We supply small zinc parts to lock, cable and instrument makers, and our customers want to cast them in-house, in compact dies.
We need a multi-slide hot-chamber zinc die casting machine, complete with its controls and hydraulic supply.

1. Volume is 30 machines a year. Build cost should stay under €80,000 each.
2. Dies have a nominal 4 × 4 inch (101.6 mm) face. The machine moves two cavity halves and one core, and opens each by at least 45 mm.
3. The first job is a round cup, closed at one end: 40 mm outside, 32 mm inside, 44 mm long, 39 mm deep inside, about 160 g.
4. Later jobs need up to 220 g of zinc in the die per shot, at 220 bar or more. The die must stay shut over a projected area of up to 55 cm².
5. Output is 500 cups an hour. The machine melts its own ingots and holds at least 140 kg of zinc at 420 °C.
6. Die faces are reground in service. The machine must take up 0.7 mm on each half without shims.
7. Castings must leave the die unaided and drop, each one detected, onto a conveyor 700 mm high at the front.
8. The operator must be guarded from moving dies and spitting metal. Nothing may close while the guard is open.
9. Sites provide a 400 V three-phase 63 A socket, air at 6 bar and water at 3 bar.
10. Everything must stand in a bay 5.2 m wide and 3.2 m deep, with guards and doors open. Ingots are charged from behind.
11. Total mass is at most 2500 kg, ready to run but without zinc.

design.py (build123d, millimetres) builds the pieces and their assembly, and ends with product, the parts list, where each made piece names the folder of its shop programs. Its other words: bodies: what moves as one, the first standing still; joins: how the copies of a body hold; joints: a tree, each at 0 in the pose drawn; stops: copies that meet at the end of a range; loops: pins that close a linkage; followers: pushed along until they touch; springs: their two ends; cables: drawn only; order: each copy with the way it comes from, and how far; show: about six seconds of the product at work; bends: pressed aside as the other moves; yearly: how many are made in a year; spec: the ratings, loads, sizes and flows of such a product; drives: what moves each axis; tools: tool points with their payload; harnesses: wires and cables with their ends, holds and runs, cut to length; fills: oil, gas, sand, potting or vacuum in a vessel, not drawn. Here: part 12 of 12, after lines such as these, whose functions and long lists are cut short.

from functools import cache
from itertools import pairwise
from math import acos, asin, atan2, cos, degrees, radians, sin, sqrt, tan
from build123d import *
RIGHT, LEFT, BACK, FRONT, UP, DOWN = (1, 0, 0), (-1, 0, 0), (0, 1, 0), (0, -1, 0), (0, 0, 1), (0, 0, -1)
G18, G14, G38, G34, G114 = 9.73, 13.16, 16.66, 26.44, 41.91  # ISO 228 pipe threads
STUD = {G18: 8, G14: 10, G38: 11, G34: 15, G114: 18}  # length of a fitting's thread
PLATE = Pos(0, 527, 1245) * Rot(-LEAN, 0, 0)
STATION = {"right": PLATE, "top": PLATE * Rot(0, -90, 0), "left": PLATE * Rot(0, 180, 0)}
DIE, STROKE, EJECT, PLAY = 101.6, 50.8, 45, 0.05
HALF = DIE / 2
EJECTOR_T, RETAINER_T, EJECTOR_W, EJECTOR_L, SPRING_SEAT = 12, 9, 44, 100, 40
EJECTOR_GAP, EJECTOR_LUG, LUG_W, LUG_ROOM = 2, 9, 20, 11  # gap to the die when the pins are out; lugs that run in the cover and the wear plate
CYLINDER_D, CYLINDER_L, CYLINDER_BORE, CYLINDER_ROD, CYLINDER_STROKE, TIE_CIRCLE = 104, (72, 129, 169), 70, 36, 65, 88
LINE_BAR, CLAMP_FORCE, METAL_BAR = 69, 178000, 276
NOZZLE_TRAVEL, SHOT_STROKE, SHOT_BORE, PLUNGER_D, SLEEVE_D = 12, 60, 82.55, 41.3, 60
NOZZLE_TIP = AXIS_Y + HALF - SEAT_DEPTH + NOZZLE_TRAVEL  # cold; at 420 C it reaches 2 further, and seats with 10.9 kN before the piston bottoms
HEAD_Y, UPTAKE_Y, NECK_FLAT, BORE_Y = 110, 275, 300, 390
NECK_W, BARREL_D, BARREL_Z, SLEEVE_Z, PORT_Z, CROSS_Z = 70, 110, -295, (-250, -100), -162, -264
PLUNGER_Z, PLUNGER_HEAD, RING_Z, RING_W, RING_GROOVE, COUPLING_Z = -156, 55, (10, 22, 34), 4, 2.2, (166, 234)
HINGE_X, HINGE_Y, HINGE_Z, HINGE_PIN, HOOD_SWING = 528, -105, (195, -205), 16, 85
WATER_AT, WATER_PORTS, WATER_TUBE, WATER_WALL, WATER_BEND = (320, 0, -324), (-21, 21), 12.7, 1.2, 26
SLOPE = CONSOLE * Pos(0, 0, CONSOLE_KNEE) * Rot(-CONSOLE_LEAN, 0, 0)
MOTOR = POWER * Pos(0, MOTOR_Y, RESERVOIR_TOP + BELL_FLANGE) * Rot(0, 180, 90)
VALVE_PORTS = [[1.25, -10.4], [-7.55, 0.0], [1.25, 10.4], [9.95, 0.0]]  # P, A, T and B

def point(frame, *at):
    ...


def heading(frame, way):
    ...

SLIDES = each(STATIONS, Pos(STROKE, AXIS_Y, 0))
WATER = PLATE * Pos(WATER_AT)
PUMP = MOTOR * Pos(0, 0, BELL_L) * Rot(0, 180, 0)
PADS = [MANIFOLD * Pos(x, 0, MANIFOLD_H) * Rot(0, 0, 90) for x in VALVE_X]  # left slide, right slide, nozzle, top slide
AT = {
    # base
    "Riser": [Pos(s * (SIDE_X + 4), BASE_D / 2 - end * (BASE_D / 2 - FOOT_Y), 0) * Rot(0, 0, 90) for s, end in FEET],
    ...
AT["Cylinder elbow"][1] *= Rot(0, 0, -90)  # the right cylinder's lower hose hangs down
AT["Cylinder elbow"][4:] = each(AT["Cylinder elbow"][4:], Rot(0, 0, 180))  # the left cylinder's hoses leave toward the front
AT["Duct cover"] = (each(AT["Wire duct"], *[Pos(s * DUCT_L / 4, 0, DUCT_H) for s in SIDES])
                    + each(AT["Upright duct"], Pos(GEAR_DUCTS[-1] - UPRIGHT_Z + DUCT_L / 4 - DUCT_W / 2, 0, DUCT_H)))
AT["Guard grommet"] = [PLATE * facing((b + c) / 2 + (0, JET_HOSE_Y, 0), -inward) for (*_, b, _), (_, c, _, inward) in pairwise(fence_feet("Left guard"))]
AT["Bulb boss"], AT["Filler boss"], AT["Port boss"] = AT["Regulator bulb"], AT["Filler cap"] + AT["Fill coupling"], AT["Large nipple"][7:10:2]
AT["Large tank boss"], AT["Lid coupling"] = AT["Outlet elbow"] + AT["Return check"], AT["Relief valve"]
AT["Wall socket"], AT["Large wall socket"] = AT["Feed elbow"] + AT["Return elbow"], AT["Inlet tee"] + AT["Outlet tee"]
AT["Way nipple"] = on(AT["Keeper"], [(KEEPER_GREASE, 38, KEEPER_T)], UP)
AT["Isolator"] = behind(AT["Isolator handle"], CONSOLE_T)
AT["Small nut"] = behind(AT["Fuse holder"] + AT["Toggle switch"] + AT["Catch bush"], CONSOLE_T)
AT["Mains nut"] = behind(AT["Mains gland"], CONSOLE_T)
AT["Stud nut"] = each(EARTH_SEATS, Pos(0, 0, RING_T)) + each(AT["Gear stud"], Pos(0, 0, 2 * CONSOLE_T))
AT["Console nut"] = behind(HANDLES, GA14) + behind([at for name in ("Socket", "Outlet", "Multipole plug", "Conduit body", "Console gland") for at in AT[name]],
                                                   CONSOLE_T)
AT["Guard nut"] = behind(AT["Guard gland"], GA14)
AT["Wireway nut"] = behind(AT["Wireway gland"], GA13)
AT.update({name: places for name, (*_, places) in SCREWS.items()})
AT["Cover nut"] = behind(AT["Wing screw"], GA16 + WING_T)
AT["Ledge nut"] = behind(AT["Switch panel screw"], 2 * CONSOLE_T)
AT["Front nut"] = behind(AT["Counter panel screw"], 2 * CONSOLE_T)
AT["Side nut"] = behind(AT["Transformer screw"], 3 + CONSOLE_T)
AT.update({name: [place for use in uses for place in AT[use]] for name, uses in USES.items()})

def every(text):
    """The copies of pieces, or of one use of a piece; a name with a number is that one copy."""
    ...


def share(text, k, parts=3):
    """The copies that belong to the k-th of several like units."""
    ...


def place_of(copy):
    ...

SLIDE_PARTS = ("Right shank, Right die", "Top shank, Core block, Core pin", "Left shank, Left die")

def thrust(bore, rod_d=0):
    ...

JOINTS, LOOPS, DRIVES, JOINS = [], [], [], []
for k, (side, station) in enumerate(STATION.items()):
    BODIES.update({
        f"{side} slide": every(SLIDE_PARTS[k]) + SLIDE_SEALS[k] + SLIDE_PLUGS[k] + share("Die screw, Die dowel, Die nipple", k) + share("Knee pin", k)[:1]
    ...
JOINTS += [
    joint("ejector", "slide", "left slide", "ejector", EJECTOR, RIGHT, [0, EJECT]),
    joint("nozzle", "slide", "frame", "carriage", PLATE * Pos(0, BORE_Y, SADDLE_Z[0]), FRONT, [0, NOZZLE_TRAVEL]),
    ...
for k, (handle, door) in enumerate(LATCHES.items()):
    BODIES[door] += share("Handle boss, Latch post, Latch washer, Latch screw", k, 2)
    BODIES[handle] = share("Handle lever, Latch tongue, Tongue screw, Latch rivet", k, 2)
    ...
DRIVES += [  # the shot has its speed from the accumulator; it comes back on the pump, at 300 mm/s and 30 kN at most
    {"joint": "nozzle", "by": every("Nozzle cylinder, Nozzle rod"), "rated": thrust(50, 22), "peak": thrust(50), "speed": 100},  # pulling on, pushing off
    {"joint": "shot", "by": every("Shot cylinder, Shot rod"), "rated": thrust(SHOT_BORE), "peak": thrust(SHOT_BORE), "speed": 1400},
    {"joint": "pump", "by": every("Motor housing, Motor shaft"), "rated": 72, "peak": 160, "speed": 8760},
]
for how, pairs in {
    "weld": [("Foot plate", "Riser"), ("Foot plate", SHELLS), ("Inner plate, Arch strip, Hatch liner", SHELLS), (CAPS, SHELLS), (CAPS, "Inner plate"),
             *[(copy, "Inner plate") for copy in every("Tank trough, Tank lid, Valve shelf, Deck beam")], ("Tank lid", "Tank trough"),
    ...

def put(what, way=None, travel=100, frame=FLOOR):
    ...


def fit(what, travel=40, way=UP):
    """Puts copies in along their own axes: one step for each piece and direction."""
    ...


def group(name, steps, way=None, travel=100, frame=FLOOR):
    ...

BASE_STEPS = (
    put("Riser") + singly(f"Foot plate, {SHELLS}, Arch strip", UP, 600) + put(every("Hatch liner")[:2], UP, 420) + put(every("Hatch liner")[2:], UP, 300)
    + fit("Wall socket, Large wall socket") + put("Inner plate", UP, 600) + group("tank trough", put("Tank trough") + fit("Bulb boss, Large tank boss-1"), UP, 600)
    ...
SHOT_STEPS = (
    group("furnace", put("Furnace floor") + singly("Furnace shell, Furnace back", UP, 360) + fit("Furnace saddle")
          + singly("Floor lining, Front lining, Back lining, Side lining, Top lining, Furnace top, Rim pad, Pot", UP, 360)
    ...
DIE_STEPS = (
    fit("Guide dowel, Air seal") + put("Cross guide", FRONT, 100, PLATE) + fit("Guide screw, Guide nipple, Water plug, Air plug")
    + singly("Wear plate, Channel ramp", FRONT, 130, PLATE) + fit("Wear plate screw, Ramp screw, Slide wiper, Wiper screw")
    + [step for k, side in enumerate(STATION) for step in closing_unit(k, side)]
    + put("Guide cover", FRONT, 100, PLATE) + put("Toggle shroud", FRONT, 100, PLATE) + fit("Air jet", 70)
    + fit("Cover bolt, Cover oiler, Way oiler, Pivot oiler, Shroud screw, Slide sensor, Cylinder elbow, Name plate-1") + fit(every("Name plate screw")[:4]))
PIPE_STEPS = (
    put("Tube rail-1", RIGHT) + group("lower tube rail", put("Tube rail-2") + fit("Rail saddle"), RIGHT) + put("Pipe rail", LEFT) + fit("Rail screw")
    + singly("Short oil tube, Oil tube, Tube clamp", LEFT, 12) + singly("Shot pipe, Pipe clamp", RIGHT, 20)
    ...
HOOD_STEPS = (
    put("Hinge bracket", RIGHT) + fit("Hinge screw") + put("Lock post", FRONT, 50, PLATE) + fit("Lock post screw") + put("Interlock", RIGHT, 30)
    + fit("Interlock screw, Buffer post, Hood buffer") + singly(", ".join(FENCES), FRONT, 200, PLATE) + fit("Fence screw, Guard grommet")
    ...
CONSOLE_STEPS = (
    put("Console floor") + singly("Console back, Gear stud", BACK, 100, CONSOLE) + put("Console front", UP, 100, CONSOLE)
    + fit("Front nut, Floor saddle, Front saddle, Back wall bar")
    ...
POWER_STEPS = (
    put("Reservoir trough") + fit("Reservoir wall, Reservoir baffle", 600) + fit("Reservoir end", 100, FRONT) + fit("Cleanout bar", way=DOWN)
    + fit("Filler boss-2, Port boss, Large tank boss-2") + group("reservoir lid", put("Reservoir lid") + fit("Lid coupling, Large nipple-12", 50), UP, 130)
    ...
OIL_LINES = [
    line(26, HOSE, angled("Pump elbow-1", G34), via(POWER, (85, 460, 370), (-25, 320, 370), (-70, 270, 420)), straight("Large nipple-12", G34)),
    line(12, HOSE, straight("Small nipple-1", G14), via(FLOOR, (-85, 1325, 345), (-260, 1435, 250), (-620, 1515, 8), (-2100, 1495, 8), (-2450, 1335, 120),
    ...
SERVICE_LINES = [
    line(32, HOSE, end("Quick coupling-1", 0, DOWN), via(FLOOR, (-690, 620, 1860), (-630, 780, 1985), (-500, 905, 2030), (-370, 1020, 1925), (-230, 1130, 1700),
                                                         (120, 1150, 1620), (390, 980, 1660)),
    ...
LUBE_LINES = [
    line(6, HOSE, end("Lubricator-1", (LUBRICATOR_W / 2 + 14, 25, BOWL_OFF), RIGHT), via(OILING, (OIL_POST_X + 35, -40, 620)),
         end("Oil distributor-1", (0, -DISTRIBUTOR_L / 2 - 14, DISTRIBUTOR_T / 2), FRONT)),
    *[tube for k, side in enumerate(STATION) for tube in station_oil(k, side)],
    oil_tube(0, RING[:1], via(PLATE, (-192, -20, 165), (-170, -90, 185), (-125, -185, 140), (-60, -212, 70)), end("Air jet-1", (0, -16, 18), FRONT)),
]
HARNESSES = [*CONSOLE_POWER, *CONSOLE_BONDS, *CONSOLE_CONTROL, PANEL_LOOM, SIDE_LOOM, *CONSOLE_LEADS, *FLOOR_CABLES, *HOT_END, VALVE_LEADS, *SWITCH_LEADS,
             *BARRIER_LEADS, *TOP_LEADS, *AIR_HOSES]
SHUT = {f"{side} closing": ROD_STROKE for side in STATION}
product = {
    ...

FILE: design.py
    "joins": JOINS,
    "joints": JOINTS,
    "loops": LOOPS,
    "drives": DRIVES,
    "stops": [{"joint": "hood", "at": at, "between": every(pair)}  # the hinge leans, so the hood's weight holds it at either stop
              for at, pair in ((0, "Hood gusset-2, Hood buffer"), (HOOD_SWING, "Hinge arm-1, Stop dowel-1"))]
    + [{"joint": f"{side} closing", "at": 0, "between": every(SLIDE_PARTS[k])[:1] + share("Cylinder mount", k)} for k, side in enumerate(STATION)],
    "bends": [every(pair) for pair in ("Front seal, Left door", "Front seal, Right door", "Rear seal, Rear door", "Meeting seal, Right door")],
    "followers": [{"joint": "ejector", "between": ["Ejector plate-1", "Guide cover-1"], "toward": 1}],
    "springs": [{"copy": copy, "from": ["ejector", point(place_of(copy), 0, 0, 0)],
                 "to": ["left slide", point(place_of(copy), 0, 0, SPRING_SEAT + EJECTOR_GAP)]}
                for copy in every("Ejector spring")],
    "tools": [{"on": copy, "at": point(slide, x, 0, 0), "payload_kg": 0.255} for copy, slide,
              x in zip(every("Right die, Core block, Left die"), SLIDES, (0, HALF, 0))]
    + [{"on": "Plunger-1", "at": point(PLATE, 0, BORE_Y, PLUNGER_Z), "payload_kg": 0.51}],  # the largest casting; the zinc that the plunger sweeps
    "fills": [{"in": "Reservoir trough-1", "of": "mineral oil", "litres": 175}, {"in": "Tank trough-1", "of": "mineral oil", "litres": 40}],
    # Oil, water and lubricant lines. Many of the last two are drawn in tighter bends than they are laid in
    "cables": OIL_LINES + SERVICE_LINES + LUBE_LINES,
    "harnesses": HARNESSES,
    "order": BASE_STEPS + SHOT_STEPS + DIE_STEPS + PIPE_STEPS + HOOD_STEPS + group("console", CONSOLE_STEPS, FRONT, 500)
    + group("power unit", POWER_STEPS, UP, 500)
    + put("Mains plug", UP) + fit("Junction lid, Wireway cover, Wireway screw"),
    "show": [
        {"move": {"hood": HOOD_SWING}, "seconds": 1.2},
        {"move": SHUT, "seconds": 0.8},
        {"move": dict.fromkeys(SHUT, 0), "seconds": 0.6},
        {"move": SHUT, "seconds": 0.6},
        {"move": {"hood": 0}, "seconds": 0.8},
        {"move": {"nozzle": NOZZLE_TRAVEL, "pump": 360}, "seconds": 0.3},
        {"move": {"shot": SHOT_STROKE, "pump": 720}, "seconds": 0.3},
        {"move": {"shot": 0, "nozzle": 0, "pump": 1080}, "seconds": 0.4},
        {"move": {**dict.fromkeys(SHUT, 0), "pump": 1440}, "seconds": 0.5},
    ],
    "spec": {
        "size": [None, None, 2100],  # without the hoses
        "grams": 2268000,
        "volts": 400,
        "watts": 24600,
        "mates": [["Manifold-1", "NG6 subplate", point(PADS[0], 0, 0, 0), UP],
                  ["Manifold-1", "G3/8 port", point(AT["Hose nipple"][0], 0, 0, 0), FRONT],
                  ["Manifold-1", "G3/4 port", point(AT["Large nipple"][3], 0, 0, 0), BACK],
                  ["Bell housing-1", "IEC 160 B5 bell", point(MOTOR, 0, 0, 0), UP],
                  ["Bell housing-1", "SAE B mount", point(PUMP, 0, 0, 0), DOWN],
                  ["Switch panel-1", "22 hole", point(AT["Green button"][0], 0, 0, 0), heading(SLOPE, FRONT)],
                  ["Switch panel-1", "cutout 96", point(AT["Temperature controller"][0], 0, 0, 0), heading(SLOPE, FRONT)]],
        "work": [{"drive": f"{side} closing", "by": "fluid", "out": f"{side} slide", "travel": STROKE, "newtons": CLAMP_FORCE, "rated": thrust(CYLINDER_BORE)}
                 for side in STATION]
        + [{"drive": "shot", "by": "fluid", "out": "shot", "travel": SHOT_STROKE, "newtons": 36000, "rated": thrust(SHOT_BORE)}],
        "loads": [{"in": "Gooseneck-1", "bar": METAL_BAR}, {"in": "Nozzle-1", "bar": METAL_BAR}, {"in": "Manifold-1", "bar": LINE_BAR},
                  {"in": "Shot pipe-1", "bar": LINE_BAR}, {"in": "Tank trough-1", "bar": 0.3}],
        "hot": {"Pot-1": 420, "Gooseneck-1": 420, "Nozzle heater-1": 430, **dict.fromkeys(every("Neck heater"), 450),
                **dict.fromkeys(every("Furnace heater"), 870)},
        "flows": [{"of": "molten zinc", "bar": METAL_BAR, "in": point(PLATE, BARREL_D / 2 - 4, BORE_Y, PORT_Z), "out": point(PLATE, 0, NOZZLE_TIP + 3, 0),
                   "open": {"shot": 0}, "shut": {"shot": SHOT_STROKE / 2}, "bore": 5}]
        + [{"of": "mineral oil", "bar": bar, "in": point(place_of(nipple), 0, 0, -STUD[G34] - 2), "out": point(PADS[-1], *VALVE_PORTS[k], -3),
            "bore": 6} for nipple, k, bar in (("Large nipple-4", 0, LINE_BAR), ("Large nipple-5", 2, 3))]
        + [{"of": "water", "bar": 3, "in": point(WATER, x, -18, -23), "out": point(WATER, x, -24, 0), "bore": 6} for x in WATER_PORTS]
        + [{"of": "water", "bar": 3, "in": point(a, 0, 0, 40), "out": point(b, 0, 0, 40), "bore": 3} for a, b in zip(AT["Die nipple"][::2], AT["Die nipple"][1::2])],
    },
}
